**Hand-over note: crop-spraying drone for a hire chain**

The customer rents machines to fruit and vegetable growers. They want a six-rotor crop sprayer, packed in the lower half of a wheeled flight case; the lid is a separate order. Expect 200 sets a year. Each week brings a new user, so it must survive people who have never seen it.

**Flying and spraying**
- 9 kg of liquid, sprayed at 4 bar and gone within 4 minutes.
- At least 8 minutes of hover, fully laden.
- Full thrust at least 1.8 times the laden weight.
- 44.4 V: the depots already charge six-cell packs in pairs.
- It takes off from a trailer deck, so nothing may span more than 2.5 m.
- It must survive landing on one skid at twice its laden weight.

**Packed**
- Van space is 1,050 x 900 mm, with handles, latches and wheels, and 700 mm high without the lid.
- 55 kg at most with packs and an empty tank: one person rolls it, two lift it.

**In users' hands**
- One person gets it from packed to ready to fly in 15 minutes, without tools.
- Nobody may be able to set it up so that a rotor turns the wrong way.
- Depots swap a broken arm as a unit.
- All motors can be cut at the machine and from the pilot's position, without relying on the flight computer.
- The tank must drain completely between crops.

**Environment**
- Fields, rain, spray drift and a wipe-down afterwards: IP54 for the aircraft.

**Cost**
- Works cost of 4,500 euros a set, with tooling spread over three years.

Processes and suppliers are open.

# The design

## What 9 kg of liquid asks for

I estimate the aircraft at 21 kg with packs, so 30 kg laden. That sets four load cases:

- **Hover:** 30 × 9.81 / 6 = 49 N a rotor.
- **Full thrust:** 98 N a rotor, twice the weight.
- **Landing on one skid:** 2 × 294 N over two legs = 294 N each.
- **Blade pull:** about 78 g centred 155 mm out at 4,100 rpm gives 0.078 × 0.155 × 429² = 2.2 kN. I size for 2.4 kN.

Rotors of 710 mm on a 1,550 mm circle leave 65 mm between tips and span 2,260 mm.

## Getting a 2.3 m aircraft into a van

| Choice | Taken | Rejected | Why it loses |
|---|---|---|---|
| Arms | six plug-in arms | hinged arms | An arm reaches 497 mm from its joint and the sockets are 325 mm apart, so arms folded sideways overlap. Folded down, they pass the ground: the packed sockets stand at 490 mm. |
| Propellers | folding blades | rigid propeller | Laid along its arm, it makes a package 873 mm long. Folded, it is 565 mm. |
| Body | metal frame in a thin shell | laminated load-bearing body | Hand lay-up on every set works against 4,500 euros. |
| Drive | motor direct to propeller | geared motor | The motor reaches the torque itself; gears add parts and wear. |

Arms lie in two layers on foam, landing frames in the floor pad. The body rests by its six socket necks on four interlocking foam walls. The tank stays on the body.

## Rotor torque

The ideal hover power is 49^1.5 / √(2 × 1.225 × 0.396) = 348 W. At 75% rotor efficiency that is 464 W, or 1.6 N m at 2,700 rpm. Twice the thrust takes twice the torque, about 3.3 N m. The motor gives 1.8 N m steadily and 3.3 N m at 40 A. That leaves no margin at the peak, so full thrust is for seconds.

## An arm joint nobody can get wrong

A 25 mm spigot slides 73 mm into a sleeve and stops on its tip, where a blind-mate plug connects. One sprung pin locks it. A dowel enters the spigot's keyway 45 mm before home. It stands on the left for anticlockwise rotors and on the right for clockwise ones, so the wrong hand is stopped early.

Full thrust bends the spigot by 98 × 0.459 = 45 N m at its seal groove. With 22.5 mm outside and 16 mm inside, that is 54 MPa, against a yield near 500 for 7075-T6. The 32 x 1.5 mm spar carries 98 × 0.581 = 57 N m at its bracket, also 54 MPa. Neither sum counts notches: the fatigue life at the seal groove and at the spar's screw hole must still be worked out.

Each bracket stands between the belly plate and a frame ring, 92 mm apart. They take the moment as about 630 N of push and pull.

## A nylon skin that is free to swell

Nylon takes up water and grows. The shell therefore carries no arm load: it has 43 mm holes round 39.8 mm sleeves, closed by rubber lips. Cover and belly screws sit in radial slots.

## Landing frames and spray gear

Each leg is a 20 x 2.5 mm tube with its skid 108.5 mm outboard: 294 × 0.1085 = 32 N m, or 61 MPa at the lock hole. The 16 x 1.5 mm skid sees 294 × 0.08 = 24 N m between buffer and leg, about 105 MPa.

The tank's floor is a 15° cone with the outlet at its centre, so nearly all of it drains when that cap comes off. The booms are tubes that carry the liquid themselves. Four nozzles pass about 0.68 l/min each at 4 bar, 2.7 l/min together; the pump gives 3.5. Nozzle tips hang about 145 mm above the ground.

## Materials and processes at 200 sets

| Pieces | Material | Process | What it asks of the shape |
|---|---|---|---|
| Shell | PA6 | rotation moulding, routing | even 3 mm wall, rounded edges |
| Tank | HDPE | rotation moulding | rounded groove for its hangers |
| Cover | PC | formed sheet | 12° draft |
| Belly plate, frame ring, deck, motor plates | aluminium 6061-T6 | laser cutting | flat outlines |
| Spars, arm tubes, skids, booms | aluminium 6061-T6 | sawn tube | cross holes; each spar also gets a slot |
| Legs | aluminium 6061-T6 | tube bending | one bend |
| Spar brackets | aluminium 6061-T6 | milling | one profile along the spar |
| Socket sleeves, skid tees | aluminium 6061-T6 | turning, then milling | round bodies |
| Spigots | aluminium 7075-T6 | turning, milling | one form, mirrored |
| Hub and clamp plates | aluminium 7075-T6 | laser cutting | flat outlines |
| Blades, motor pods | PA6-GF30 | injection moulding | draft, a clear parting line |
| Fairings | ASA | injection moulding | core pulls out at the root |
| Case panels | plywood | routing | flat, riveted |
| Case edges and rims | aluminium 6063-T6 | sawn profile | constant section |
| Cradle walls | foam | routing | inside corners of at least 8 mm |

Only pieces needed six times a set get injection tools. The large single pieces use rotation moulds and a forming tool, which cost less.

## Bought parts, wiring and the two stops

Motors, controllers, packs, pump, nozzles, castors, latches and sprung pins are bought. Two 16 Ah packs in series feed a main switch and a board with six fused outlets. Two leads and a signal pair run through each spar and arm to the controller under the motor.

The main switch conducts only while its loop is closed through a latching button on the body and a relay in the radio receiver. Either cuts all drives by itself. The compass stands in the neck opposite the packs' leads.

The pressure hoses end in elbows that park in blind sockets on the tank and push into the booms for flight.

## Assembly and service

1. Build brackets, board, switch and ring on the belly plate, and wire the supply while it is open.
2. Lift the frame into the shell, push the spars through the sockets, and pinch them from below.
3. Fit pump, tank and hoses, then the deck with its packs, then the cover.
4. Build arms, landing frames and booms separately. Pack the finished case in this order: landing frames, arms, foam walls, booms, body.

An arm comes off by one pin. Packs are changed through the hatch under the cover.

## Check against the brief

| Target | Verdict |
|---|---|
| 9 kg of liquid | Missed on paper: the tank holds a little over 9 litres to the brim, and the float valve in its breather may close before that. The breather's stem ends 14 mm down and traps about 0.6 litres of air, so the tank must be made deeper. The blades folded under it leave only a few millimetres, so the foam walls must carry the body higher by as much |
| Sprayed within 4 min at 4 bar | 9 / 2.7 = 3.3 min on ratings; to be tested |
| 8 min hover | 6 × 464 W / 0.85 / 44.4 V = 74 A; 80% of 16 Ah lasts 10 min; to be tested |
| Thrust 1.8 times weight | 2.0 by estimate, with the motors at their limit; to be tested |
| 44.4 V, packs in pairs | Met: two six-cell packs of 22.2 V in series |
| 2.5 m span | Met: 2,260 mm |
| One-skid landing | To be tested: at 61 and 105 MPa, leg and skid stay under half of 6061-T6's yield of about 275; the bracket's column is 2.9 mm at its thinnest, so work out its stress, then drop-test it |
| 1,050 x 900 x 700 mm | Met: 933 x 782 x 598 mm over rivets, latch keys, brake pedals and cover; taller foam walls and winged stud heads will take some of the 102 mm left in height |
| 55 kg | To be tested: specified at 45 kg; I expect nearer 48, 21 for the aircraft and 27 for the case |
| No tools to set up | Missed: arms, gear and booms need none, but the packs travel unplugged and the cover over them needs a hex key. Its six studs must get winged heads, turned by hand; they stand higher, so the lid has to clear them |
| Ready in 15 min | To be tested, against the clock, by people who have never seen the machine |
| No rotor turns the wrong way | Met: the keys refuse the wrong arm, and the D-shaped plug refuses one held upside down |
| Arm swapped as a unit | Met: one pin and one blind-mate plug free it, with its controller, motor and rotor |
| Motors cut at the machine and by the pilot | Missed at the machine: the button lies inboard of the rotors. The pilot can cut the motors, and neither way needs the flight computer, but both act through the one main switch. Whoever stands by the machine needs a hand-held radio stop with its own relay in the loop, so that nobody reaches past turning blades. The main switch breaks both plus and minus; each pole must have its own driver on the loop, so that if one fails closed the other still cuts the drives. The model that follows has none of the changes this table asks for, and must not be released without them |
| Tank drains | To be tested: a narrow flat round the outlet, and another over the hangers' groove, may hold a film; both must be moulded with a fall towards the outlet, the hangers' toes bent to match, and the outlet neck's flange coned so that it still seats for its weld |
| IP54 | Not shown: the body has gaskets, but motors and pods are vented and the arm tubes open into the pods. The motors must be ordered with coated windings and sealed bearings, and the tubes' outer ends closed round their cables; then test for dust and spray |
| 4,500 euros | Not costed; stock tube, laser-cut plate and few injection tools serve it, but parts, labour and the tooling's share over 600 sets must be priced before release |

Weak spots:

- The cover's quarter-turn studs need a hex key at every pack change; this stays open until their heads are changed.
- Metal and nylon weigh more than a laminated body.
- Landing on one end of one skid doubles its stress to about 210 MPa, some three quarters of yield, so the drop tests must include it.
- Wet nylon loses strength, so the blades need a spin test after soaking, before any set is released.

design.py (build123d, millimetres) builds the pieces and their assembly, and ends with product, the parts list, where each made piece names the folder of its shop programs. Its other words: bodies: what moves as one, the first standing still; joins: how the copies of a body hold; joints: a tree, each at 0 in the pose drawn; stops: copies that meet at the end of a range; cables: drawn only; order: each copy with the way it comes from, and how far; show: about six seconds of the product at work; bends: pressed aside as the other moves; yearly: how many are made in a year; spec: the ratings, loads, sizes and flows of such a product; drives: what moves each axis; tools: tool points with their payload; balances: it walks, flies, swims or balances. Part 1 of 4:

FILE: design.py
"""XY615 six-rotor crop sprayer, packed in the lower half of its flight case.

As drawn, the fuselage rests on the foam cradle, and the six plug-in arms, the two landing frames and the two booms
lie stowed."""
import functools
import math

from build123d import *


GLUE_GAP = 0.15  # all round each bonded seat, so that raw tube fits at either limit

# ---- Flight case: its lower half
CASE_L, CASE_W, CASE_TOP = 930, 696, 480
CASTOR_H, CASTOR_D, CASTOR_TRAIL = 100, 75, 30
CASTOR_X, CASTOR_Y, CASTOR_HOLES = 340, 283, (61.5, 51.5)
PLY, TRIM, ANGLE, LINING = 9, 1.5, 30, 5
BOX_L, BOX_W = CASE_L - 2 * TRIM, CASE_W - 2 * TRIM
RIM_CAP, RIM_TONGUE, RIM_OUTER, RIM_INNER = 2, 3, 18, 12
PANEL_TOP = CASE_TOP - RIM_TONGUE - RIM_CAP - CASTOR_H  # above the floor panel's underside
FLOOR = CASTOR_H + PLY
RIVET_HOLE, RIVET_EDGE = 4.1, 20
CORNER_RIVETS = (60, 190, 320)
LONG_RIVETS, END_RIVETS = (-390, -130, 130, 390), (-270, 0, 270)
LONG_FLOOR_RIVETS, END_FLOOR_RIVETS = (-250, -80, 80, 250), (-180, 0, 180)
LATCH_X, LATCH_Y, LATCH_HOLES, LATCH_W, LATCH_PAN_W, LATCH_PAN_LOW = 338, 326, (88, 40), 104, 72, 28  # each latch's dish breaks the rim
HANDLE_Y, HANDLE, HANDLE_PAN, HANDLE_HOLES = 250, (160, 108), (126, 74), ((144, 92), (48, 92))
PAN_R, PAN_PLAY = 8, 0.5
TEE_HOLE = 8

ROOM_L, ROOM_W = BOX_L - 2 * (PLY + LINING) - 1, BOX_W - 2 * (PLY + LINING) - 1
PAD_T = 36
PAD_TOP = FLOOR + PAD_T
FOAM_T, FOAM_TOP, FOAM_R = 55, 465, 8
FOAM_H = FOAM_TOP - PAD_TOP
BODY_Y, BODY_Z = 10, 490  # where the fuselage's centre lies in the case
LONG_WALL_Y, CROSS_WALL_X = 259.5, 293.5
ARCH_X, ARCH_TOP = (-165, 248), 402  # room for the stowed motors
SADDLE_DEPTH, SADDLE_W, SCALLOP_X = 18, 100, (60, 205)
PIN_NOTCH_W, PIN_NOTCH_DEPTH = 36, 33
RACK_T, RACK_Y, RACK_RISE_Y, RACK_RISE = 62, (-215, 235), (-105, 112), 55
REST_L, RESTS = 70, ((-95, -279), (-75, 279))  # under the upper arms' motors
SLAB_X, SLAB_T = (-136, 176), 20
FUNNEL_D, FUNNEL_CONE, FUNNEL_NECK, FUNNEL_SPOUT, FUNNEL_TIP, FUNNEL_WALL = 90, 70, 26, 26, 18, 2
FUNNEL_LEAN, FUNNEL_RIM, FUNNEL_HOLE = 27, (298, 524), 23

# ---- Fuselage, about its centre at the height of the sockets
SOCKET_R, BEVEL, NECK_W = 325, 14, 64
TOP, BOTTOM, SHELL_WALL, PLATFORM_H = 96, -70, 3, 3
CROWN = ((178, TOP - PLATFORM_H), (208, 82), (242, 57), (276, 39), (305, 34), (360, 36))
KEEL = ((220, BOTTOM), (248, -58), (278, -40), (300, -34), (360, -34))
HOLLOW_AT, HOLLOW_BULGE, EDGE_R, END_R = 380, 125, 24, 6
PLATFORM_R, COVER_R, COVER_CORNER, COVER_H, COVER_T, COVER_DRAFT = 178, 170, 14, 6, 2, 12
RIB_FROM, RIB_TO, RIB_W, RIB_H = 14, 138, 22, 6
PIP_R, PIP, PIP_H = 179, (17, 13), 2  # at each corner of the platform
SLOT_Y, SLOT_L, SLOT_W, LENS_T = 98, 62, 5, 1
COVER_SCREW_R, HATCH_R, HATCH_CORNER = 153, 150, 45
NUT_HOLE, CATCH_HOLE, NUT_FLANGE, GASKET_T, COVER_GAP, SPACER_D = 6, 8, 1, 6.35, 0.2, 7
COVER_SLOT = (7, 4.5)  # radial, under each stud's head: the catches move as the nylon shell swells
COVER_Z = TOP + COVER_GAP
COVER_UNDER = COVER_Z + COVER_H - COVER_T  # spacers stop the cover here, with its soft gasket squeezed by 34% at the screws and about 25% between them
BELLY_R, BELLY_T, BELLY_LOBE, BELLY_GAP, BELLY_SCREW_R = 188, 1.9, (212, 80), 1, 176
BELLY_SLOT = (7.5, 4.5)  # the nylon shell swells and shrinks about its centre
BELLY_TOP = BOTTOM - BELLY_GAP
BELLY_UNDER = BELLY_TOP - BELLY_T
OPENING_R, OPENING_LOBE = 150, (199, 62)
SERVICE_R, SERVICE_ANGLE, SERVICE_HOLE = 172, 43, 20  # the pump's socket, with gasket all round it
PUMP_SOCKET_D, MEMBRANE_AT, MEMBRANE_HOLE = 10, (-110, 0), 5
STOP_D, STOP_HOLE, STOP_TRAVEL, STOP_SEAL, STOP_PAD_D, STOP_PAD_H = 16, 16.5, 4, 1.2, 26, 1  # the stop button, on a flat in the far hollow
BRACKET_R, BRACKET_L, BRACKET_TOP, FOOT_W, FOOT_H, FOOT_Y, HEAD_Y = 180, 28, 21, 56, 10, 23, 16
PINCH_PLAY, PINCH_Z, PINCH_SLIT, PINCH_HOLE, PINCH_RELIEF, SPAR_PIN_R = 0.15, -3, 2, 5.8, 8, 176
RING_R, RING_LOBE, RING_T, RING_SCREW_R, TONGUE_X, TONGUE_W = (128, 146), (186, 48), 2.28, 172, 101, 100
SPAR_D, SPAR_WALL, SPAR_FROM = 32, 1.5, 164
SLEEVE_D, SLEEVE_HOLE, SLEEVE_HEAD, SLEEVE_FROM, SOCKET_SCREW_X = 39.8, 43, 297, 239, 248  # the shell floats round the sleeve
SLEEVE_PROUD, END_SEAL_D, END_SEAL_BORE, END_SEAL_T = 5, 51, SLEEVE_D - 0.6, 2
SPIGOT_D, SPIGOT_L, PLUG_D = 25, 68, 18
DOWEL_D, DOWEL_FIT, KEY_X, KEY_R, KEY_L = 4, 3.98, 302, 10.5, 10  # a dowel keys each socket, on the side that says which way its rotor turns
LOCK_X, LOCK_SEAT, LOCK_THREAD, LOCK_PIN, LOCK_TRAVEL, LOCK_SHANK, LOCK_SPOT, LOCK_HOLE = 309, 19, 10, 6, 4.5, 12.7, 14, 20
LOCK_PLAY = 0.8  # along a spigot or leg, so that the pin drops in once that is on its stop
LEG_LOCK_L, LEG_LOCK_T, LEG_LOCK_SEAT, LEG_LOCK_SPOT = 60, 20, 16.5, 13
BOARD_SIZE, BOARD_CORNER, BOARD_HOLES, BOARD_HOLE, BOARD_T, BOARD_POST, OUTLET_R = 150, 10, 128, 3.2, 2, 8, 56
SIGNAL_R, SUPPLY_PAD, CONTROL_PORT, PUMP_PORT = 43, (4, 15), (0, -66), (64, 50)  # where the board's leads end
XT60_POLES, LEAD_HOLE = 7.2, 4.5  # Amass XT60
BOARD_Z = BELLY_TOP + BOARD_POST
DECK_R, DECK_T, DECK_POST, DECK_HOLES = 126, 1.9, 60, (208, 120)
DECK_Z = BELLY_TOP + DECK_POST
DECK_TOP = DECK_Z + DECK_T
PACK, PACK_Y, STRAP_X, STRAP_W = (193, 77, 66), 39.5, 58, 20  # 6S 16 Ah
MAT_T = 2
PACK_Z = DECK_TOP + MAT_T
INLET_X, INLET_Y, INLET, INLET_POLES, INLET_SCREWS = 114, 24, (13, 28), 14, 38  # the packs' panel sockets
SWITCH_X, SWITCH, FUSE_X, FUSE, SWITCH_SCREWS = 96, (36, 70, 28), 129, (22, 62, 20), 44
TRAY, TRAY_Y, DAMPERS, DAMPER_H, DAMPER_HOLE = (74, 40), -102, (60, 26), 10, 5
LAMP_Y, RECEIVER_AT = 108, (-108, 0)
COMPASS_AT, COMPASS_POST = (-158, 0), 35  # in the neck opposite the packs' leads

TANK_R, TANK_TOP, TANK_LOW, TANK_FALL, TANK_CROWN, TANK_WALL, TANK_CORNER, TANK_TURN = 159, -77, -233, 15, 1800, 3, 15, -30
FILLER_D, FILLER_MOUTH, FILLER_LEAN, FILLER_L, NECK_HOLE, BREATHER_HOLE = 48, (-228, -76), 45, 133, 25, 12
SUMP_D, LEDGE_Z, LEDGE, GROOVE_H, TANK_EDGE = 40, -112, 16, 10, 6
HANGER_ANGLES, HANGER_W, HANGER_T, HANGER_BEND, TANK_PAD_R = (30, 90, 210, 270), 40, 2.66, 3, 60
HOSE_Z, HOSE_CLIP_ANGLES, PARK_Z = -172, (38, 125, 322), -150
PUMP_WEB, PUMP_Z, PUMP_HOLES, PUMP_BRACKET_W, PUMP_BRACKET_T = 164, -124, (44, 62), 64, 2.66
BOOM_D, BOOM_WALL, BOOM_ENDS = 16, 1.5, (-362, 384)
EYE_X, EYE_OFFSET, EYE_D, EYE_T, EYE_RING, EYE_HOLE = (-340, 70), 18, 18, 8, 23, 10
NOZZLE_X, NOZZLE_HOLE = (-236, 366), 5
ADAPTOR_D, ADAPTOR_L, ADAPTOR_SEAT, G18, G18_PITCH = 18, 12, 14, 9.73, 0.907  # G1/8 port, ISO 228

# ---- Arm, about the middle of its socket's end face; +x points to the motor
ARM_L, TUBE_D, TUBE_WALL, TUBE_X = 450, 35, 1.5, (19, 412)
ROOT_R, FAIRING_WALL, ROOT_RING_T = 34, 2, 3
ROOT_GAP = 4.5  # the spigot reaches its stop however the shell is moulded or swells
FAIRING = ((25, 33.4), (70, 29.5), (130, 23), (188, 19.8), (200, 19.6))
SPIGOT_END, SEAL_X, ROOT_RIVET_X, POD_RIVET_X = 54, -9, 38, 388
GRIP_D, GRIP_L = 41, 25
POD_R, POD_TOP, POD_BOTTOM, POD_WALL, POD_NECK, POD_SCREW_R = 47, 22, -34, 2.8, 372, 38
POD_LIP, LIMITER_D, LIMITER_FLANGE, POD_NUT_HOLE = 2, 5, 0.5, 4.2
ESC, ESC_WINDOW = (54, 36, 16), (46, 28)
PLATE_D, PLATE_T, MOTOR_D, MOTOR_H, MOTOR_PCD, PROP_PCD, VENT_R = 90, 3.04, 92, 35, 36, 20, 29
MOTOR_Z = POD_TOP + PLATE_T
HUB_T, HUB_W, PIVOT_Y, CLAMP_T, WASHER_D, WASHER_T, WAVE_GAP, BUSH_D = 6.35, 32, 25, 2.28, 30, 0.8, 0.7, 14
HUB_Z = MOTOR_Z + MOTOR_H
BLADE_T, BLADE_BOSS, BLADE_EYE, BLADE_EYE_T = 8, 20, 46, 6  # a blade pulls 2.4 kN at full speed: 22 MPa on the bush and 40 at the hole's edge
BLADE_Z = HUB_Z + HUB_T + WASHER_T + BLADE_T / 2
CLAMP_Z = BLADE_Z + BLADE_T / 2 + WASHER_T + WAVE_GAP
# 28 inch propeller, 49 N at 2,700 rpm and 98 N at 4,100: distance from the pivot, chord, thickness, pitch angle, camber in per cent
BLADE = ((6, 28, 5.4, 0, 0), (30, 36, 5.6, 8, 1), (62, 46, 5.6, 16, 4), (110, 60, 5.2, 14, 6), (165, 58, 4.6, 10, 6.5), (220, 50, 4, 8, 6.5), (275, 39, 3.3, 6.5, 6.5),
         (310, 28, 2.8, 6, 6), (330, 14, 2.3, 5.5, 5))
AIRFOIL = ((0.4, 0, 0), (0.4, 0.55, 0), (0.15, 0.8, 1.6), (-0.3, 0.35, 1.6), (-0.6, 0.4, 0), (-0.6, 0, 0))  # control points, in chords, thicknesses and cambers
PLUG_TRAVEL = SPIGOT_L + 12  # from clear of the sleeve's lip to home

# ---- Landing frame, in the fuselage's coordinates
LEG_D, LEG_WALL, LEG_TOP, LEG_KNEE, LEG_BEND_R, LEG_SPLAY = 20, 2.5, -23, -98, 80, 19
LEG_X, LEG_Y = BRACKET_R * math.cos(math.radians(60)), BRACKET_R * math.sin(math.radians(60))
LEG_SHIN = 300
SKID_D, SKID_WALL, SKID_L, BUFFER_D, BUFFER_L, BUFFER_X = 16, 1.5, 520, 36, 80, 170
TEE_D, TEE_SOCKET, TEE_SKID, TEE_L, TEE_PINCH, TEE_SLIT = 28, 26, 46, 58, 32, 2
SKID_SCREW_D, SKID_SCREW_L, SKID_SCREW_TIP, SKID_HOLE = 4, 20, 3, 4.5
PEG_D, PEG_L, PEG_HOLE, STUD_X, STUD_D, STUD_HOLE, STUD_L, STUD_COLLAR = 16, 25, 10, 28, 6, 6.1, 30, 4
SPLAY = math.radians(LEG_SPLAY)
KNEE = Pos(0, LEG_Y + LEG_BEND_R * (1 - math.cos(SPLAY)), LEG_KNEE - LEG_BEND_R * math.sin(SPLAY)) * Rot(LEG_SPLAY, 0, 0)  # the shin runs down its -z
PEG_DOWN = ((EYE_X[1] - EYE_X[0]) / 2 - KNEE.position.Y) / math.sin(SPLAY)  # puts the studs as far apart as a boom's eyes

LOW = (Align.CENTER, Align.CENTER, Align.MIN)
HIGH = (Align.CENTER, Align.CENTER, Align.MAX)
ALONG_X = Rot(0, 90, 0)
FLIP = Rot(180, 0, 0)


# ================================================================ Shared features
def turned(points, axis=Axis.Z):
    """A solid of revolution from (radius, length) points."""
    with BuildPart() as part:
        with BuildSketch(Plane.XZ if axis == Axis.Z else Plane.XY):
            Polygon(*(points if axis == Axis.Z else [(x, r) for r, x in points]), align=None)
        revolve(axis=axis)
    return part.part


def ring(outer, inner, height):
    with BuildPart() as part:
        with BuildSketch():
            Circle(outer / 2)
            Circle(inner / 2, mode=Mode.SUBTRACT)
        extrude(amount=height)
    return part.part


def hexagon(corner_r, radius, inset=0):
    with BuildSketch() as sketch:
        RegularPolygon(corner_r - inset / math.cos(math.radians(30)), 6)
        fillet(sketch.vertices(), radius - inset)
    return sketch.sketch


def star(radius, lobe, tip_r, root_r):
    """A disc with a lobe toward each socket."""
    with BuildSketch() as sketch:
        Circle(radius)
        with PolarLocations(lobe[0] / 2, 6):
            Rectangle(*lobe)
        fillet([v for v in sketch.vertices() if Vector(v).length > lobe[0]], tip_r)
        fillet([v for v in sketch.vertices() if abs(Vector(v).length - radius) < 0.01], root_r)
    return sketch.sketch


def window(x0, x1, y0, y1, radius=FOAM_R):
    """A router's cut-out between two corners."""
    with BuildSketch() as sketch:
        with Locations(((x0 + x1) / 2, (y0 + y1) / 2)):
            RectangleRounded(x1 - x0, y1 - y0, radius)
    return sketch.sketch


def grid(dx, dy):
    return [(x * dx / 2, y * dy / 2) for x in (-1, 1) for y in (-1, 1)]


def polar(radius, angles):
    return [(radius * math.cos(math.radians(a)), radius * math.sin(math.radians(a))) for a in angles]


SOCKETS, HOLLOWS, DIAGONALS = range(0, 360, 60), range(30, 390, 60), range(45, 405, 90)


# ================================================================ Case
def floor_rivets():
    return [(x, s * (BOX_W / 2 - RIVET_EDGE)) for s in (-1, 1) for x in LONG_FLOOR_RIVETS] + [(s * (BOX_L / 2 - RIVET_EDGE), y) for s in (-1, 1) for y in END_FLOOR_RIVETS]


def castor_holes():
    return [(x + u, y + v) for x, y in grid(2 * CASTOR_X, 2 * CASTOR_Y) for u, v in grid(*CASTOR_HOLES)]


HANDLE_RIVETS = [spot for holes in HANDLE_HOLES for spot in grid(*holes)]
LATCH_TOP = PANEL_TOP + RIM_CAP - LATCH_Y  # where a latch's dish is split, above its key
LATCH_PAN = (LATCH_PAN_W, 2 * (LATCH_TOP + LATCH_PAN_LOW))


def wall_rivets(long):
    """Rivets of one wall, along it and up from the case's underside."""
    half = (BOX_L if long else BOX_W) / 2
    spots = [(s * (half - RIVET_EDGE), y) for s in (-1, 1) for y in CORNER_RIVETS] + [(x, RIVET_EDGE) for x in (LONG_RIVETS if long else END_RIVETS)]
    if long:
        return spots + [(s * LATCH_X + u, LATCH_Y + v) for s in (-1, 1) for u, v in grid(*LATCH_HOLES)]
    return spots + [(u, HANDLE_Y + v) for u, v in HANDLE_RIVETS]


def make_floor_panel():
    with BuildPart() as panel:
        Box(BOX_L, BOX_W, PLY, align=LOW)
        with Locations(*floor_rivets()):
            Hole(RIVET_HOLE / 2)
        with Locations(*castor_holes()):
            Hole(TEE_HOLE / 2)
    return panel.part


def wall_panel(length, long):
    with BuildPart() as panel:
        with BuildSketch():
            with Locations((0, (PANEL_TOP + PLY) / 2)):
                Rectangle(length, PANEL_TOP - PLY)
            with Locations(*wall_rivets(long)):
                Circle(RIVET_HOLE / 2, mode=Mode.SUBTRACT)
            with Locations(*[(s * LATCH_X, LATCH_Y + LATCH_TOP) for s in (-1, 1)] if long else [(0, HANDLE_Y)]):
                RectangleRounded(*[size + 2 * PAN_PLAY for size in (LATCH_PAN if long else HANDLE_PAN)], PAN_R + PAN_PLAY, mode=Mode.SUBTRACT)
        extrude(amount=-PLY)
    return panel.part


def make_long_panel():
    return wall_panel(BOX_L, True)


def make_end_panel():
    return wall_panel(BOX_W - 2 * PLY, False)


RIM_W = PLY + 2 * TRIM + 0.1
RIM_SECTION = ((0, -RIM_OUTER), (TRIM, -RIM_OUTER), (TRIM, 0), (RIM_W - TRIM, 0), (RIM_W - TRIM, -RIM_INNER), (RIM_W, -RIM_INNER), (RIM_W, RIM_CAP),
               (7.5, RIM_CAP), (7.5, RIM_CAP + RIM_TONGUE), (4.5, RIM_CAP + RIM_TONGUE), (4.5, RIM_CAP), (0, RIM_CAP))
ANGLE_SECTION = ((0, 0), (ANGLE, 0), (ANGLE, TRIM), (TRIM, TRIM), (TRIM, ANGLE), (0, ANGLE))


RIM_MIDDLE, RIM_STUB = 2 * (LATCH_X - PAN_PLAY) - LATCH_W, CASE_L / 2 - LATCH_X - LATCH_W / 2 - PAN_PLAY
BOTH = (-1, 1)


def profile(section, length, mitres, along_y=(), along_z=()):
    """An extrusion along x, mitred at the ends named, with rivet holes through its upright and its lying leg."""
    with BuildPart() as bar:
        with BuildSketch(Plane.YZ):
            Polygon(*section, align=None)
        extrude(amount=length / 2, both=True)
        for s in mitres:
            split(bisect_by=Plane((s * length / 2, 0, 0), z_dir=(-s, -1, 0)))
        for x in along_y:
            with Locations(Location((x, 0, RIVET_EDGE + TRIM), (90, 0, 0))):
                Cylinder(RIVET_HOLE / 2, 4 * TRIM, mode=Mode.SUBTRACT)
        for x in along_z:
            with Locations((x, RIVET_EDGE + TRIM, 0)):
                Cylinder(RIVET_HOLE / 2, 4 * TRIM, mode=Mode.SUBTRACT)
    return bar.part


def make_long_rim():
    return profile(RIM_SECTION, RIM_MIDDLE, ())


def make_left_rim():
    return profile(RIM_SECTION, RIM_STUB, (-1,))


def make_right_rim():
    return profile(RIM_SECTION, RIM_STUB, (1,))


def make_end_rim():
    return profile(RIM_SECTION, CASE_W, BOTH)


def make_long_edge():
    return profile(ANGLE_SECTION, CASE_L, BOTH, LONG_RIVETS, LONG_FLOOR_RIVETS)


def make_end_edge():
    return profile(ANGLE_SECTION, CASE_W, BOTH, END_RIVETS, END_FLOOR_RIVETS)


CORNER_FROM, CORNER_TO = ANGLE - TRIM + 0.5, PANEL_TOP - RIM_OUTER - 0.5
CORNER_MID = (CORNER_FROM + CORNER_TO) / 2
CORNER_HOLES = [y - CORNER_MID for y in CORNER_RIVETS]


def make_corner_edge():
    return profile(ANGLE_SECTION, CORNER_TO - CORNER_FROM, (), CORNER_HOLES, CORNER_HOLES)


def lining(length):
    with BuildPart() as sheet:
        with BuildSketch():
            with Locations((0, (PANEL_TOP - RIM_INNER + PLY) / 2)):
                Rectangle(length, PANEL_TOP - RIM_INNER - PLY)
        extrude(amount=-LINING)
    return sheet.part


def make_long_lining():
    return lining(BOX_L - 2 * PLY)


def make_end_lining():
    return lining(BOX_W - 2 * (PLY + LINING))


GEAR_BEDS = ((-412, 52, 1), (292, -35, -1))  # skid's x, middle y, way of the legs


def make_floor_pad():
    leg, peg = LEG_SHIN + TEE_SKID - TEE_SOCKET + 108, LEG_SHIN + TEE_SKID - TEE_SOCKET - PEG_DOWN
    with BuildPart() as pad:
        with BuildSketch():
            Rectangle(ROOM_L, ROOM_W)
            for x, y, way in GEAR_BEDS:
                add(window(x - BUFFER_D / 2 - 2, x + BUFFER_D / 2 + 2, y - SKID_L / 2 - 10, y + SKID_L / 2 + 10), mode=Mode.SUBTRACT)
                for s in (-1, 1):
                    add(window(*sorted((x - 12 * way, x + leg * way)), y + s * LEG_X - 17, y + s * LEG_X + 17), mode=Mode.SUBTRACT)
                    add(window(*sorted((x + (peg - 14) * way, x + (peg + 36) * way)), *sorted((y + s * (LEG_X - 12), y + s * (LEG_X + 41)))), mode=Mode.SUBTRACT)
        extrude(amount=PAD_T)
    return pad.part


def long_wall():
    """Seen from the front, standing on the pad: halving slots and an arch below, two socket saddles above."""
    with BuildSketch() as wall:
        with Locations((0, FOAM_H / 2)):
            Rectangle(ROOM_L, FOAM_H)
        add(window(*ARCH_X, -20, ARCH_TOP - PAD_TOP, 30), mode=Mode.SUBTRACT)
        for s in (-1, 1):
            add(window(s * CROSS_WALL_X - FOAM_T / 2, s * CROSS_WALL_X + FOAM_T / 2, -20, FOAM_H / 2 + FOAM_R), mode=Mode.SUBTRACT)
            add(window(*sorted(s * x for x in SCALLOP_X), FOAM_H - SADDLE_DEPTH, FOAM_H + 40, SADDLE_DEPTH - 2), mode=Mode.SUBTRACT)
            add(window(s * LOCK_X / 2 - PIN_NOTCH_W / 2, s * LOCK_X / 2 + PIN_NOTCH_W / 2, FOAM_H - PIN_NOTCH_DEPTH, FOAM_H + 20), mode=Mode.SUBTRACT)
    return wall.sketch


def make_front_wall():
    with BuildPart() as wall:
        extrude(long_wall(), amount=FOAM_T / 2, both=True)
    return wall.part


FUNNEL_AT = Pos(0, *FUNNEL_RIM) * Rot(-FUNNEL_LEAN, 0, 0)
BACK_WALL_AT = Pos(0, BODY_Y + LONG_WALL_Y, PAD_TOP) * Rot(90, 0, 0)
FUNNEL_SEAT = BACK_WALL_AT.inverse() * FUNNEL_AT


def make_back_wall():
    with BuildPart() as wall:
        extrude(long_wall(), amount=FOAM_T / 2, both=True)
        with Locations(FUNNEL_SEAT):
            Cylinder(FUNNEL_HOLE / 2, FUNNEL_CONE + FUNNEL_SPOUT + 1, align=HIGH, mode=Mode.SUBTRACT)
    return wall.part


BOOM_BEDS = ((-302, FOAM_TOP + BOOM_D / 2), (305, 448))  # y and z of the stowed booms


def cross_wall(notches):
    """Seen from the right: halving slots, a saddle and the rear boom's bed above, notches for the stowed arms below."""
    with BuildPart() as wall:
        with BuildSketch():
            with Locations((0, FOAM_H / 2)):
                Rectangle(ROOM_W, FOAM_H)
            for y in (BODY_Y - LONG_WALL_Y, BODY_Y + LONG_WALL_Y):
                add(window(y - FOAM_T / 2, y + FOAM_T / 2, FOAM_H / 2 - FOAM_R, FOAM_H + 20), mode=Mode.SUBTRACT)
            add(window(BODY_Y + LONG_WALL_Y, BOOM_BEDS[1][0] + BOOM_D / 2 + 1, BOOM_BEDS[1][1] - BOOM_D / 2 - PAD_TOP, FOAM_H + 20), mode=Mode.SUBTRACT)
            add(window(BODY_Y - SADDLE_W / 2, BODY_Y + SADDLE_W / 2, FOAM_H - SADDLE_DEPTH, FOAM_H + 40, SADDLE_DEPTH - 2), mode=Mode.SUBTRACT)
            add(window(BODY_Y - PIN_NOTCH_W / 2, BODY_Y + PIN_NOTCH_W / 2, FOAM_H - PIN_NOTCH_DEPTH, FOAM_H + 20), mode=Mode.SUBTRACT)
            for y0, y1, top in notches:
                add(window(y0, y1, -40, top - PAD_TOP, 25), mode=Mode.SUBTRACT)
        extrude(amount=FOAM_T / 2, both=True)
    return wall.part


def make_left_wall():
    return cross_wall(((-185, 225, 235), (-185, -90, 370)))


def make_right_wall():
    return cross_wall(((-205, -120, 352), (145, 227, 352)))


LOWER_Z, UPPER_Z = PAD_TOP + ROOT_R - 0.5, 310  # axes of the two layers of stowed arms
SHELF_H = UPPER_Z - ROOT_R + 0.5 - PAD_TOP


def make_arm_rack():
    with BuildPart() as rack:
        with BuildSketch() as side:
            Polygon((RACK_Y[0], 0), (RACK_Y[1], 0), (RACK_Y[1], SHELF_H), (RACK_RISE_Y[1], SHELF_H), (RACK_RISE_Y[1], SHELF_H + RACK_RISE),
                    (RACK_RISE_Y[0], SHELF_H + RACK_RISE), (RACK_RISE_Y[0], SHELF_H), (RACK_Y[0], SHELF_H), align=None)
            fillet([v for v in side.vertices() if v.X in RACK_RISE_Y], 12)
            with Locations((72, SHELF_H + RACK_RISE + 26), (5, SHELF_H + RACK_RISE + 26)):  # two shallow troughs
                Circle(36, mode=Mode.SUBTRACT)
        extrude(amount=RACK_T)
    return rack.part


def make_motor_rest():
    with BuildPart() as rest:
        with BuildSketch():
            with Locations((0, SHELF_H / 2)):
                Rectangle(REST_L, SHELF_H)
        extrude(amount=FOAM_T / 2, both=True)
    return rest.part


def make_guard_slab():
    with BuildPart() as slab:
        with BuildSketch():
            with Locations((0, FOAM_H / 2)):
                Rectangle(SLAB_X[1] - SLAB_X[0], FOAM_H)
        extrude(amount=SLAB_T)
    return slab.part


def make_funnel():
    outer = [(FUNNEL_D / 2, 0), (FUNNEL_D / 2, -5), (FUNNEL_NECK / 2, -FUNNEL_CONE), (FUNNEL_TIP / 2, -FUNNEL_CONE - FUNNEL_SPOUT)]
    return turned(outer + [(r - FUNNEL_WALL, z) for r, z in reversed(outer)])


# ================================================================ Fuselage
def inset_curve(points, depth):
    """Points of the curve that lies depth below the spline through the given ones."""
    spline = Edge.make_spline([(r, z, 0) for r, z in points], tangents=[(1, 0, 0), (1, 0, 0)])
    spots = [(spline @ (k / 14), spline % (k / 14)) for k in range(15)]
    return [(p.X + t.Y * depth, p.Y - t.X * depth) for p, t in spots]


END_FACE = Pos(SOCKET_R, 0, 0) * Rot(0, -BEVEL, 0)
STOP_AT = Pos(0, (HOLLOW_AT + NECK_W) / 2 + STOP_PAD_H, 0) * Rot(-90, 0, 0)


@functools.cache
def hull(inset=0):
    """A turned lens, less six waisted hollows, with rounded edges, bevelled socket ends, the cover's platform with its pips, and the stop button's flat."""
    crown, keel = inset_curve(CROWN, inset), inset_curve(KEEL, -inset)
    waist, bulge = (HOLLOW_AT - NECK_W) / 2 + inset, HOLLOW_BULGE - inset
    flare = waist + bulge - math.sqrt(bulge ** 2 - 100 ** 2)
    with BuildPart() as hollow:
        with BuildSketch(Plane.XZ):
            with BuildLine():
                ThreePointArc((flare, 100), (waist, 0), (flare, -100))
                Polyline((flare, -100), (0, -100), (0, 100), (flare, 100))
            make_face()
        revolve(axis=Axis.Z)
    with BuildPart() as body:
        with BuildSketch(Plane.XZ):
            with BuildLine():
                Spline(*crown, tangents=[(1, 0), (1, 0)])
                Line(crown[-1], keel[-1])
                Spline(*keel[::-1], tangents=[(-1, 0), (-1, 0)])
                Polyline(keel[0], (0, keel[0][1]), (0, crown[0][1]), crown[0])
            make_face()
        revolve(axis=Axis.Z)
        with PolarLocations(HOLLOW_AT, 6, 30):
            add(hollow.part, mode=Mode.SUBTRACT)
        with BuildSketch():
            RegularPolygon(SOCKET_R + 18, 6, major_radius=False, rotation=30)
        extrude(amount=200, both=True, mode=Mode.INTERSECT)
        fillet([e for f in body.faces().filter_by(GeomType.TORUS) for e in f.edges() if abs((e @ 0.5).Z) > 22], EDGE_R - inset)
        with PolarLocations(0, 6):
            with Locations(END_FACE * Pos(-inset, 0, 0)):
                Box(60, 120, 120, align=(Align.MIN, Align.CENTER, Align.CENTER), mode=Mode.SUBTRACT)
        fillet([e for f in body.faces().filter_by(GeomType.PLANE) if abs(f.normal_at().Z) < 0.9 for e in f.edges()], END_R - inset)
        extrude(Pos(0, 0, crown[0][1]) * hexagon(PLATFORM_R, 20, inset / 2), amount=PLATFORM_H, taper=45)
        with BuildSketch(Plane.XY.offset(crown[0][1] - SHELL_WALL)):
            with PolarLocations(PIP_R, 6):
                SlotOverall(*[size + 2 * SHELL_WALL - inset for size in PIP])
        extrude(amount=PIP_H + SHELL_WALL, taper=45)
        with Locations(STOP_AT * Pos(0, 0, -inset)):
            Cone((STOP_PAD_D - inset) / 2 + SHELL_WALL, (STOP_PAD_D - inset) / 2, SHELL_WALL, align=HIGH)
    return body.part


def belly_opening(grow=0):
    return star(OPENING_R + grow, (OPENING_LOBE[0] + grow, OPENING_LOBE[1] + 2 * grow), 6, 6)


SERVICE = polar(SERVICE_R, [SERVICE_ANGLE])[0]


def make_shell():
    with BuildPart() as shell:
        add(hull())
        add(hull(SHELL_WALL), mode=Mode.SUBTRACT)
        with BuildSketch(Plane.XY.offset(TOP + 1)):
            add(hexagon(HATCH_R, HATCH_CORNER))
            with Locations(*polar(COVER_SCREW_R, SOCKETS)):
                Circle(CATCH_HOLE / 2)
        extrude(amount=-10, mode=Mode.SUBTRACT)
        with BuildSketch(Plane.XY.offset(BOTTOM - 1)):
            add(belly_opening())
            with Locations(*polar(BELLY_SCREW_R, HOLLOWS)):
                Circle(NUT_HOLE / 2)
            with Locations(SERVICE):
                Circle(SERVICE_HOLE / 2)
        extrude(amount=10, mode=Mode.SUBTRACT)
        with PolarLocations(0, 6):
            with Locations(Pos(SOCKET_R, 0, 0) * ALONG_X):
                Cylinder(SLEEVE_HOLE / 2, 26, mode=Mode.SUBTRACT)
            with Locations((LOCK_X, 0, -32)):
                Cylinder(LOCK_HOLE / 2, 10, mode=Mode.SUBTRACT)
        with Locations(STOP_AT):
            Cylinder(STOP_HOLE / 2, 12, mode=Mode.SUBTRACT)
    return shell.part


@functools.cache
def cover_body(inset=0):
    """The lid's form: a drafted hexagon with six spindle ribs."""
    half, round_r = (RIB_TO - RIB_FROM) / 2, (RIB_W ** 2 / 4 + RIB_H ** 2) / (2 * RIB_H)
    sweep_r = (half ** 2 + RIB_H ** 2) / (2 * RIB_H)
    reach = math.sqrt((sweep_r - inset) ** 2 - (sweep_r - round_r) ** 2)
    with BuildPart() as rib:
        with BuildSketch():
            with BuildLine():
                ThreePointArc((-reach, 0), (0, round_r - inset), (reach, 0))
                Line((reach, 0), (-reach, 0))
            make_face()
        revolve(axis=Axis.X)
        split(bisect_by=Plane.XY.offset(round_r - RIB_H - inset - 0.4))
    with BuildPart() as lid:
        extrude(hexagon(COVER_R, COVER_CORNER, inset), amount=COVER_H - inset, taper=COVER_DRAFT)
        fillet(lid.edges().group_by(Axis.Z)[-1], COVER_T + 2 - inset)
        with PolarLocations(RIB_FROM + half, 6):
            with Locations((0, 0, COVER_H + RIB_H - round_r)):
                add(rib.part)
    return lid.part


def make_cover():
    with BuildPart() as cover:
        add(cover_body())
        add(cover_body(COVER_T), mode=Mode.SUBTRACT)
        with BuildSketch():
            with PolarLocations(COVER_SCREW_R, 6):
                SlotOverall(*COVER_SLOT)
            with Locations((0, SLOT_Y)):
                SlotOverall(SLOT_L, SLOT_W, rotation=90)
        extrude(amount=COVER_H + 1, mode=Mode.SUBTRACT)
    return cover.part


def make_cover_gasket():
    with BuildPart() as gasket:
        with BuildSketch():
            add(hexagon(COVER_R, COVER_CORNER, 4.5))
            add(hexagon(HATCH_R + 1, HATCH_CORNER + 10), mode=Mode.SUBTRACT)
            with Locations(*polar(COVER_SCREW_R, SOCKETS)):
                Circle(SPACER_D / 2, mode=Mode.SUBTRACT)
        extrude(amount=GASKET_T)
    return gasket.part


def make_lamp_lens():
    with BuildPart() as lens:
        with BuildSketch():
            RectangleRounded(SLOT_W + 8, SLOT_L + 3, 3)
        extrude(amount=LENS_T)
    return lens.part


def make_end_seal():
    """Bonded on a socket's slanted end face; its lip slides on the sleeve."""
    with BuildPart() as seal:
        with BuildSketch():
            Circle(END_SEAL_D / 2)
            SlotOverall(END_SEAL_BORE / math.cos(math.radians(BEVEL)), END_SEAL_BORE, mode=Mode.SUBTRACT)
        extrude(amount=END_SEAL_T)
    return seal.part


def bracket_holes(r, y):
    return [(Rot(0, 0, a) * Pos(r, s * y, 0)).position for a in SOCKETS for s in (-1, 1)]


LEG_ANGLES = (60, 120, 240, 300)
FOOT_SPOTS, RING_SPOTS = bracket_holes(BRACKET_R, FOOT_Y), bracket_holes(RING_SCREW_R, HEAD_Y)
SWITCH_SPOTS = [(x, s * SWITCH_SCREWS / 2) for x in (SWITCH_X, FUSE_X) for s in (-1, 1)]
INLETS_AT = [(INLET_X, s * INLET_Y) for s in (-1, 1)]
INLET_SPOTS = [(x, y + s * INLET_SCREWS / 2) for x, y in INLETS_AT for s in (-1, 1)]


def make_belly_plate():
    with BuildPart() as plate:
        with BuildSketch():
            add(star(BELLY_R, BELLY_LOBE, 14, 16))
            for spots, d in ((FOOT_SPOTS, 5.5), (polar(BRACKET_R, LEG_ANGLES), LEG_D + 2.5), (grid(*DECK_HOLES) + SWITCH_SPOTS, 4.5), (grid(BOARD_HOLES, BOARD_HOLES), 3.4),
                             ([SERVICE], PUMP_SOCKET_D + 0.2), ([MEMBRANE_AT], MEMBRANE_HOLE)):
                with Locations(*spots):
                    Circle(d / 2, mode=Mode.SUBTRACT)
            with PolarLocations(BELLY_SCREW_R, 6, HOLLOWS[0]):
                SlotOverall(*BELLY_SLOT, mode=Mode.SUBTRACT)
        extrude(amount=BELLY_T)
    return plate.part


def make_belly_gasket():
    with BuildPart() as gasket:
        with BuildSketch():
            add(star(BELLY_R, BELLY_LOBE, 14, 16))
            add(belly_opening(1), mode=Mode.SUBTRACT)
            with Locations(*polar(BELLY_SCREW_R, HOLLOWS)):
                Circle(4.8, mode=Mode.SUBTRACT)
            with Locations(SERVICE):
                Circle(SERVICE_HOLE / 2 - 1, mode=Mode.SUBTRACT)
        extrude(amount=1.5 * BELLY_GAP)
    return gasket.part


SPAR_SEAT, LEG_SEAT, SPAR_PIN_L = SPAR_D + PINCH_PLAY, LEG_D + 0.3, 8


def bracket_side():
    """Foot, column and head, with a jaw over the foot on the +x side."""
    foot = [(13, BELLY_TOP + FOOT_H), (FOOT_W / 2, BELLY_TOP + FOOT_H), (FOOT_W / 2, BELLY_TOP)]
    with BuildSketch() as side:
        Polygon(*[(-x, y) for x, y in foot], *foot[::-1], (13, -24), (FOOT_W / 2 + 0.5, -9), (FOOT_W / 2 + 0.5, BRACKET_TOP), (-21.5, BRACKET_TOP), (-21.5, -6), (-13, -24), align=None)
        fillet([v for v in side.vertices() if abs(abs(v.X) - 13) < 0.01], 5)
        Circle(SPAR_SEAT / 2, mode=Mode.SUBTRACT)
    return side.sketch


def make_spar_bracket():
    """Pinches a spar in its slit head, by a long screw from under the belly, and seats a leg in its column; z runs along the spar, y is up."""
    with BuildPart() as bracket:
        extrude(bracket_side(), amount=BRACKET_L / 2, both=True)
        chamfer(bracket.edges().filter_by(lambda e: e.is_closed).sort_by(Axis.Z)[-1], 0.5)
        with Locations((FOOT_W / 2, PINCH_Z, 0)):
            Box(FOOT_W, PINCH_SLIT, BRACKET_L, mode=Mode.SUBTRACT)
        with Locations(Location((0, BELLY_TOP, 0), (90, 0, 0))):
            CounterSinkHole(LEG_SEAT / 2, LEG_SEAT / 2 + 1, LEG_TOP - BELLY_TOP, 90)
            with Locations((-FOOT_Y, 0)):
                Hole(2.5, FOOT_H + 1)
            with Locations((FOOT_Y, 0)):
                Cylinder(PINCH_HOLE / 2, PINCH_Z - BELLY_TOP, align=HIGH, mode=Mode.SUBTRACT)
        with Locations(Location((0, BRACKET_TOP, 0), (-90, 0, 0))):
            with Locations((FOOT_Y, 0)):
                CounterBoreHole(2.5, PINCH_HOLE / 2, PINCH_RELIEF, BRACKET_TOP - PINCH_Z)
            with Locations((0, BRACKET_R - SPAR_PIN_R)):
                Hole(DOWEL_FIT / 2, SPAR_PIN_L)
            with Locations((HEAD_Y, BRACKET_R - RING_SCREW_R), (-HEAD_Y, BRACKET_R - RING_SCREW_R)):
                Hole(2, 9.5)
                Hole(1.65, 11)
    return bracket.part


def make_frame_ring():
    """Ties the brackets' heads; a tongue carries the packs' sockets, and the lobe opposite the compass."""
    with BuildPart() as plate:
        with BuildSketch() as plan:
            add(star(RING_R[1], RING_LOBE, 8, 10))
            Circle(RING_R[0], mode=Mode.SUBTRACT)
            with Locations((TONGUE_X, 0)):
                Rectangle(RING_R[0] + 2 - TONGUE_X, TONGUE_W, align=(Align.MIN, Align.CENTER))
            fillet([v for v in plan.vertices() if abs(abs(v.Y) - TONGUE_W / 2) < 0.01 and v.X > 0], 4)
            for spots, d in ((RING_SPOTS + [COMPASS_AT], 4.5), (INLET_SPOTS, 3.4)):
                with Locations(*spots):
                    Circle(d / 2, mode=Mode.SUBTRACT)
            with Locations(*INLETS_AT):
                Rectangle(INLET[0] + 0.5, INLET[1] + 0.5, mode=Mode.SUBTRACT)
        extrude(amount=RING_T)
    return plate.part


def spar_slot():
    with BuildSketch() as slot:
        SlotCenterPoint((SPAR_FROM + 4, 0), (SPAR_PIN_R - 0.05, 0), DOWEL_D + 0.1)
    return slot.sketch


def make_spar():
    """Along x from the fuselage's centre. Its slot stops on the bracket's dowel, which sets both its depth and its roll."""
    with BuildPart() as spar:
        add(holed_tube(SPAR_D, SPAR_WALL, (SPAR_FROM, SLEEVE_HEAD), [(SOCKET_SCREW_X, 4.2)]))
        extrude(spar_slot(), amount=SPAR_D, mode=Mode.SUBTRACT)
    return spar.part


SLEEVE_TAIL, SLEEVE_STOP, SLEEVE_MOUTH = SPAR_D - 2 * (SPAR_WALL + GLUE_GAP), SOCKET_R - SPIGOT_L, SOCKET_R - 5
SLEEVE_OUTSIDE = ((SLEEVE_TAIL / 2 - 0.5, SLEEVE_FROM), (SLEEVE_TAIL / 2, SLEEVE_FROM + 0.5), (SLEEVE_TAIL / 2, SLEEVE_HEAD), (SLEEVE_D / 2 - 0.5, SLEEVE_HEAD), (SLEEVE_D / 2, SLEEVE_HEAD + 0.5))
SLEEVE_BORE = ((SPIGOT_D / 2 + 0.75, SOCKET_R + SLEEVE_PROUD + 6), (SPIGOT_D / 2 + 0.75, SLEEVE_MOUTH + 2), (SPIGOT_D / 2, SLEEVE_MOUTH), (SPIGOT_D / 2, SLEEVE_STOP), (PLUG_D / 2, SLEEVE_STOP))


def make_socket_sleeve():
    """The H8 bore for an arm's spigot, with a lead-in for its seal, a port for the lock pin, and a hole on either side for the key."""
    with BuildPart() as sleeve:
        add(turned([*SLEEVE_OUTSIDE, (SLEEVE_D / 2, SLEEVE_BORE[0][1]), *SLEEVE_BORE, (PLUG_D / 2, SLEEVE_FROM)], Axis.X))
        split(bisect_by=Plane(Pos(SLEEVE_PROUD, 0, 0) * END_FACE * ALONG_X), keep=Keep.BOTTOM)
        with Locations(Pos(LOCK_X, 0, -SLEEVE_D / 2) * FLIP):
            CounterBoreHole(LOCK_THREAD / 2, LOCK_SPOT / 2, SLEEVE_D / 2 - LOCK_SEAT, 12)
        with Locations(Pos(KEY_X, 0, 0) * Rot(90, 0, 0)):
            Cylinder(DOWEL_FIT / 2, 2 * SLEEVE_D, mode=Mode.SUBTRACT)
        with Locations((SOCKET_SCREW_X, 0, 0)):
            Cylinder(2, SLEEVE_D, align=HIGH, mode=Mode.SUBTRACT)
    return sleeve.part


LEG_LOCK_BORE, LEG_LOCK_TURN = 21.5, -LEG_ANGLES[0]
LEG_LOCK_PORT = Rot(0, 0, LEG_LOCK_TURN) * Pos(LEG_LOCK_SEAT, 0, 0) * ALONG_X


def make_leg_lock():
    """Carries only the pin, which points along the skid: the leg passes clear, and bears in the bracket alone. It is turned over for the other hand."""
    with BuildPart() as block:
        with BuildSketch():
            SlotOverall(LEG_LOCK_L, 2 * LEG_LOCK_SEAT, rotation=90)
            Circle(LEG_LOCK_BORE / 2, mode=Mode.SUBTRACT)
            with Locations((0, FOOT_Y), (0, -FOOT_Y)):
                Circle(2.75, mode=Mode.SUBTRACT)
        extrude(amount=LEG_LOCK_T / 2, both=True)
        chamfer(block.edges().filter_by(lambda e: e.is_closed and e.length > 50), 1)
        with Locations(LEG_LOCK_PORT * Pos(0, 0, LEG_LOCK_L / 2 - LEG_LOCK_SEAT)):
            CounterBoreHole(LOCK_THREAD / 2, LEG_LOCK_SPOT / 2, LEG_LOCK_L / 2 - LEG_LOCK_SEAT, LEG_LOCK_L / 2)
    return block.part


SUPPLY_PADS = [(SUPPLY_PAD[0], s * SUPPLY_PAD[1]) for s in (1, -1)]  # plus, minus


def make_power_board():
    with BuildPart() as board:
        with BuildSketch():
            RectangleRounded(BOARD_SIZE, BOARD_SIZE, BOARD_CORNER)
            with Locations(*grid(BOARD_HOLES, BOARD_HOLES)):
                Circle(BOARD_HOLE / 2, mode=Mode.SUBTRACT)
            with PolarLocations(OUTLET_R, 6), GridLocations(0, XT60_POLES, 1, 2):
                Circle(LEAD_HOLE / 2, mode=Mode.SUBTRACT)
            with Locations(*SUPPLY_PADS):
                Circle(LEAD_HOLE / 2, mode=Mode.SUBTRACT)
        extrude(amount=BOARD_T)
    return board.part


DAMPER_SPOTS = [(x, TRAY_Y + y) for x, y in grid(*DAMPERS)]
STRAP_Y = PACK_Y + PACK[1] / 2


def make_deck():
    with BuildPart() as deck:
        with BuildSketch():
            Circle(DECK_R)
            for spots, d in ((grid(*DECK_HOLES) + [(0, LAMP_Y)], 4.5), (DAMPER_SPOTS, DAMPER_HOLE)):
                with Locations(*spots):
                    Circle(d / 2, mode=Mode.SUBTRACT)
            with Locations(*grid(2 * STRAP_X, 2 * STRAP_Y + 2)):
                SlotOverall(STRAP_W + 6, 4, mode=Mode.SUBTRACT)
            with GridLocations(20, 72, 9, 2):  # air round the packs
                SlotOverall(56, 10, rotation=90, mode=Mode.SUBTRACT)
            add(window(TONGUE_X - 2, 2 * DECK_R, -TONGUE_W / 2 - 3, TONGUE_W / 2 + 3, 4), mode=Mode.SUBTRACT)  # passes the ring's tongue and the packs' leads
        extrude(amount=DECK_T)
    return deck.part


def make_battery_mat():
    """Keeps a pack's soft wrap off the deck, and the pack from sliding."""
    with BuildPart() as mat:
        with BuildSketch():
            RectangleRounded(PACK[0] - 2, PACK[1] - 2, 6)
        extrude(amount=MAT_T)
    return mat.part


def make_avionics_tray():
    with BuildPart() as tray:
        with BuildSketch():
            RectangleRounded(*TRAY, 7)
            with Locations(*grid(*DAMPERS)):
                Circle(DAMPER_HOLE / 2, mode=Mode.SUBTRACT)
        extrude(amount=DECK_T)
    return tray.part


# ================================================================ Spray system
FILLER_AT = Pos(FILLER_MOUTH[0], 0, FILLER_MOUTH[1]) * Rot(0, -FILLER_LEAN, 0)


SUMP_AT = Pos(0, 0, TANK_LOW) * FLIP
TANK_HOLES = [(Pos(0, 0, TANK_TOP), BREATHER_HOLE), (FILLER_AT, NECK_HOLE), (SUMP_AT, NECK_HOLE)]


@functools.cache
def tank_body(inset=0):
    """A crowned drum of 9 litres over a cone that falls to the central outlet, with a slanted filler neck, and a moulded groove whose roof the hangers carry."""
    r, fall, floor = TANK_R - inset, math.radians(TANK_FALL), TANK_LOW + inset
    sump, back = SUMP_D / 2 - inset * math.tan(fall / 2), r - LEDGE
    roof, slope = LEDGE_Z + inset, LEDGE_Z - GROOVE_H - inset * math.tan(math.radians(45 / 2))
    with BuildPart() as neck:
        Cylinder(FILLER_D / 2 - inset, FILLER_L, align=HIGH)
        fillet(neck.edges().sort_by(Axis.Z)[-1], TANK_EDGE - inset)
    with BuildPart() as drum:
        with BuildSketch(Plane.XZ) as side:
            with BuildLine():
                crown = CenterArc((0, TANK_TOP - TANK_CROWN), TANK_CROWN - inset, 90, -math.degrees(math.asin(r / (TANK_CROWN - inset))))
                Polyline(crown @ 1, (r, roof), (back, roof), (back, slope), (r, slope - LEDGE), (r, floor + (r - sump) * math.tan(fall)), (sump, floor), (0, floor), crown @ 0)
            make_face()
            *_, groove, wall = side.vertices().group_by(Axis.X)
            low, *lips, high = wall.sort_by(Axis.Y)
            for corners, radius in (([low, high], TANK_CORNER - inset), (lips, TANK_EDGE - inset), (groove, TANK_EDGE - TANK_WALL + inset)):
                fillet([side.vertices().sort_by_distance(v.center())[0] for v in corners], radius)
        revolve(axis=Axis.Z)
        with Locations(FILLER_AT * Pos(0, 0, -inset) * Rot(0, 0, 90)):
            add(neck.part)
        fillet(drum.edges(Select.NEW), 2 + inset)
    return drum.part


def make_tank():
    with BuildPart() as tank:
        add(tank_body())
        add(tank_body(TANK_WALL), mode=Mode.SUBTRACT)
        for place, d in TANK_HOLES:
            with Locations(place):
                Cylinder(d / 2, 12, mode=Mode.SUBTRACT)
    return tank.part


def angle_bracket(flange, web, width, t, radius, flange_holes, web_holes):
    """A bent strip: the flange runs along +x under z = 0, the web down from x = 0."""
    with BuildPart() as bracket:
        with BuildSketch(Plane.XZ) as side:
            Polygon((0, 0), (0, -web), (t, -web), (t, -t), (flange, -t), (flange, 0), align=None)
            fillet(side.vertices().sort_by_distance((t, -t, 0))[0], radius)
            fillet([v for v in side.vertices() if Vector(v).length < 0.01], radius + t)
        extrude(amount=width / 2, both=True)
        for x, y, d in flange_holes:
            with Locations((x, y, 0)):
                Cylinder(d / 2, 4 * t, mode=Mode.SUBTRACT)
        for z, y, d in web_holes:
            with Locations(Pos(0, y, -z) * ALONG_X):
                Cylinder(d / 2, 4 * t, mode=Mode.SUBTRACT)
    return bracket.part


HANGER_R = TANK_R + 1
HANGER_FLANGE, HANGER_DROP, HANGER_TOE = BELLY_R - 2 - HANGER_R, BELLY_UNDER - LEDGE_Z, LEDGE - 2
PUMP_BRACKET = (BRACKET_R + 10 - PUMP_WEB, BELLY_UNDER - PUMP_Z + PUMP_HOLES[1] / 2 + 9, PUMP_BRACKET_W, PUMP_BRACKET_T, 3,
                [(BRACKET_R - PUMP_WEB, s * FOOT_Y, 5.5) for s in (-1, 1)], [(BELLY_UNDER - PUMP_Z + z, y, 5.4) for y, z in grid(*PUMP_HOLES)])

def make_tank_hanger():
    """A Z of sheet: its flange lies under the belly plate, and its toe under the tank's ledge."""
    t = HANGER_T
    with BuildPart() as hanger:
        with BuildSketch(Plane.XZ) as side:
            Polygon((0, 0), (0, -HANGER_DROP), (-HANGER_TOE, -HANGER_DROP), (-HANGER_TOE, -HANGER_DROP - t), (t, -HANGER_DROP - t), (t, -t), (HANGER_FLANGE, -t), (HANGER_FLANGE, 0), align=None)
            for corners, radius in ((((t, -t), (0, -HANGER_DROP)), HANGER_BEND), (((0, 0), (t, -HANGER_DROP - t)), HANGER_BEND + t)):
                fillet([side.vertices().sort_by_distance((*corner, 0))[0] for corner in corners], radius)
        extrude(amount=HANGER_W / 2, both=True)
        with Locations((BELLY_SCREW_R - HANGER_R, 0, 0)):
            Hole(2.25, 2 * t)
    return hanger.part


def make_pump_bracket():
    return angle_bracket(*PUMP_BRACKET)


def holed_tube(d, wall, ends, holes):
    """A tube along x, with holes through its lower wall."""
    with BuildPart() as tube:
        with BuildSketch(Plane.YZ.offset(ends[0])):
            Circle(d / 2)
            Circle(d / 2 - wall, mode=Mode.SUBTRACT)
        extrude(amount=ends[1] - ends[0])
        for x, hole in holes:
            with Locations((x, 0, 0)):
                Cylinder(hole / 2, d, align=HIGH, mode=Mode.SUBTRACT)
    return tube.part


def make_boom_tube():
    return holed_tube(BOOM_D, BOOM_WALL, BOOM_ENDS, [(x, NOZZLE_HOLE) for x in NOZZLE_X])


ADAPTOR_STEM = BOOM_D / 2 - BOOM_WALL - GLUE_GAP
ADAPTOR_OUTSIDE = ((ADAPTOR_STEM - 0.5, -ADAPTOR_SEAT), (ADAPTOR_STEM, 0.5 - ADAPTOR_SEAT), (ADAPTOR_STEM, 0), (ADAPTOR_D / 2, 0), (ADAPTOR_D / 2, ADAPTOR_L - 0.5), (ADAPTOR_D / 2 - 0.5, ADAPTOR_L))


def make_boom_adaptor():
    return turned([*ADAPTOR_OUTSIDE, (G18 / 2, ADAPTOR_L), (G18 / 2, ADAPTOR_L - 10), (4.4, ADAPTOR_L - 10), (4.4, -ADAPTOR_SEAT)])


def eye_outline():
    with BuildSketch() as side:
        Circle(EYE_RING / 2)
        with Locations(((EYE_OFFSET + EYE_D / 2) / 2, 0)):
            Rectangle(EYE_OFFSET + EYE_D / 2, EYE_T)
        fillet([v for v in side.vertices() if 0 < v.X < EYE_RING / 2], 3.5)
        Circle(BOOM_D / 2 + GLUE_GAP, mode=Mode.SUBTRACT)
    return side.sketch


def make_boom_eye():
    """A ring bonded on the boom, with an eye that drops over the rubber bush of a leg's stud; z runs along the boom, the eye lies toward +x."""
    with BuildPart() as eye:
        extrude(eye_outline(), amount=EYE_D / 2, both=True)
        with BuildSketch(Plane.XZ):
            with Locations((EYE_OFFSET + EYE_D / 2, 0)):
                Rectangle(EYE_D, 2 * EYE_D)
            with Locations((EYE_OFFSET, 0)):
                Circle(EYE_D / 2, mode=Mode.SUBTRACT)
                Circle(EYE_HOLE / 2)
        extrude(amount=EYE_T, both=True, mode=Mode.SUBTRACT)
    return eye.part


# ================================================================ Arm
SPIGOT_R, SEAT_R = SPIGOT_D / 2 - 0.02, TUBE_D / 2 - TUBE_WALL - GLUE_GAP
SEAL_W, SEAL_R, PLUG_SEAT, CABLE_BORE = 2, 11.25, 22, 16
LOCK_SLOT = (LOCK_PIN + LOCK_PLAY, LOCK_PIN + 0.1)
SPIGOT_NOSE = ((SPIGOT_R - 1, -SPIGOT_L), (SPIGOT_R, 2 - SPIGOT_L), (SPIGOT_R, -50), (SPIGOT_R - 0.2, -48), (SPIGOT_R - 0.2, -28), (SPIGOT_R, -26), (SPIGOT_R, TUBE_X[0] - 3), (TUBE_D / 2, TUBE_X[0] - 3))
SPIGOT_TAIL = ((TUBE_D / 2, TUBE_X[0]), (SEAT_R, TUBE_X[0]), (SEAT_R, SPIGOT_END - 1), (SEAT_R - 1, SPIGOT_END))
SPIGOT_BORE = ((12.5, SPIGOT_END), (12.5, TUBE_X[0] + 5), (CABLE_BORE / 2, TUBE_X[0] + 5), (CABLE_BORE / 2, PLUG_SEAT - SPIGOT_L), (PLUG_D / 2, PLUG_SEAT - SPIGOT_L), (PLUG_D / 2, -SPIGOT_L))


KEYWAY_W, KEYWAY_MOUTH, KEYWAY_FLARE, KEYWAY_FLOOR, LUG_W, LUG_NOTCH = DOWEL_D + 0.2, 10, 7, KEY_R - 0.3, 3, 4


def keyway():
    """Seen from the side. It flares at the tip, and takes the key 45 mm before the spigot is home."""
    half = [(-SPIGOT_L - 8, KEYWAY_MOUTH / 2), (-SPIGOT_L, KEYWAY_MOUTH / 2), (KEYWAY_FLARE - SPIGOT_L, KEYWAY_W / 2), (KEY_X - SOCKET_R + DOWEL_D, KEYWAY_W / 2)]
    with BuildSketch() as way:
        Polygon(*[(x, -y) for x, y in half], *half[::-1], align=None)
        fillet(way.vertices().group_by(Axis.X)[0] + way.vertices().group_by(Axis.X)[-1], 1.8)
    return way.sketch


def spigot(hand):
    """Bears on two f7 lands and stops on its tip; the lock pin enters from below, and a notch there clocks the plug. Hand 1 has its keyway on the left."""
    with BuildPart() as part:
        add(turned([*SPIGOT_NOSE, *SPIGOT_TAIL, *SPIGOT_BORE], Axis.X))
        with Locations(Pos(SEAL_X - SEAL_W / 2, 0, 0) * ALONG_X):
            add(ring(TUBE_D, 2 * SEAL_R, SEAL_W), mode=Mode.SUBTRACT)
        with BuildSketch():
            with Locations((LOCK_X - SOCKET_R, 0)):
                SlotOverall(*LOCK_SLOT)
            with Locations((-SPIGOT_L, 0)):
                SlotCenterToCenter(2 * LUG_NOTCH, LUG_W + 0.2)
            with Locations((ROOT_RIVET_X, 0)):
                Circle(RIVET_HOLE / 2)
        extrude(amount=-TUBE_D, mode=Mode.SUBTRACT)
        extrude(Plane.XZ.offset(-KEYWAY_FLOOR) * keyway(), amount=SPIGOT_R, dir=(0, 1, 0), mode=Mode.SUBTRACT)
        if hand < 0:
            mirror(about=Plane.XZ, mode=Mode.REPLACE)
    return part.part


def make_left_spigot():
    return spigot(1)


def make_right_spigot():
    return spigot(-1)


def make_arm_tube():
    return holed_tube(TUBE_D, TUBE_WALL, TUBE_X, [(ROOT_RIVET_X, RIVET_HOLE), (POD_RIVET_X, RIVET_HOLE)])


ROOT_FACE = Plane(Pos(ROOT_GAP, 0, 0) * Rot(0, 90 - BEVEL, 0))


def fairing_body(inset=0):
    """The flare from the socket's size down to the tube; with inset, the room inside it."""
    points = [(x, r - inset) for x, r in FAIRING]
    if inset:
        points[-2:] = [(FAIRING[-2][0], TUBE_D / 2 + 0.24), (FAIRING[-1][0], TUBE_D / 2 + 0.12)]
    start = (-15, ROOT_R + 0.1 - inset)
    with BuildPart() as body:
        with BuildSketch():
            with BuildLine():
                Polyline((start[0], 0), start, points[0])
                Spline(*points[:-1], tangents=[(1, -0.02), (1, -0.02)])
                Polyline(points[-2], points[-1], (points[-1][0], 0), (start[0], 0))
            make_face()
        revolve(axis=Axis.X)
    return body.part


def make_fairing():
    with BuildPart() as fairing:
        add(fairing_body())
        add(fairing_body(FAIRING_WALL), mode=Mode.SUBTRACT)
        split(bisect_by=ROOT_FACE)
    return fairing.part


def make_root_ring():
    return ring(2 * (ROOT_R - FAIRING_WALL) - 1.4, SPIGOT_D + 0.2, ROOT_RING_T)


POD_SCREWS, POD_SEAT = polar(POD_SCREW_R, DIAGONALS), POD_TOP - 5
POD_NECK_X, POD_STOP_X = POD_NECK - ARM_L, TUBE_X[1] - ARM_L
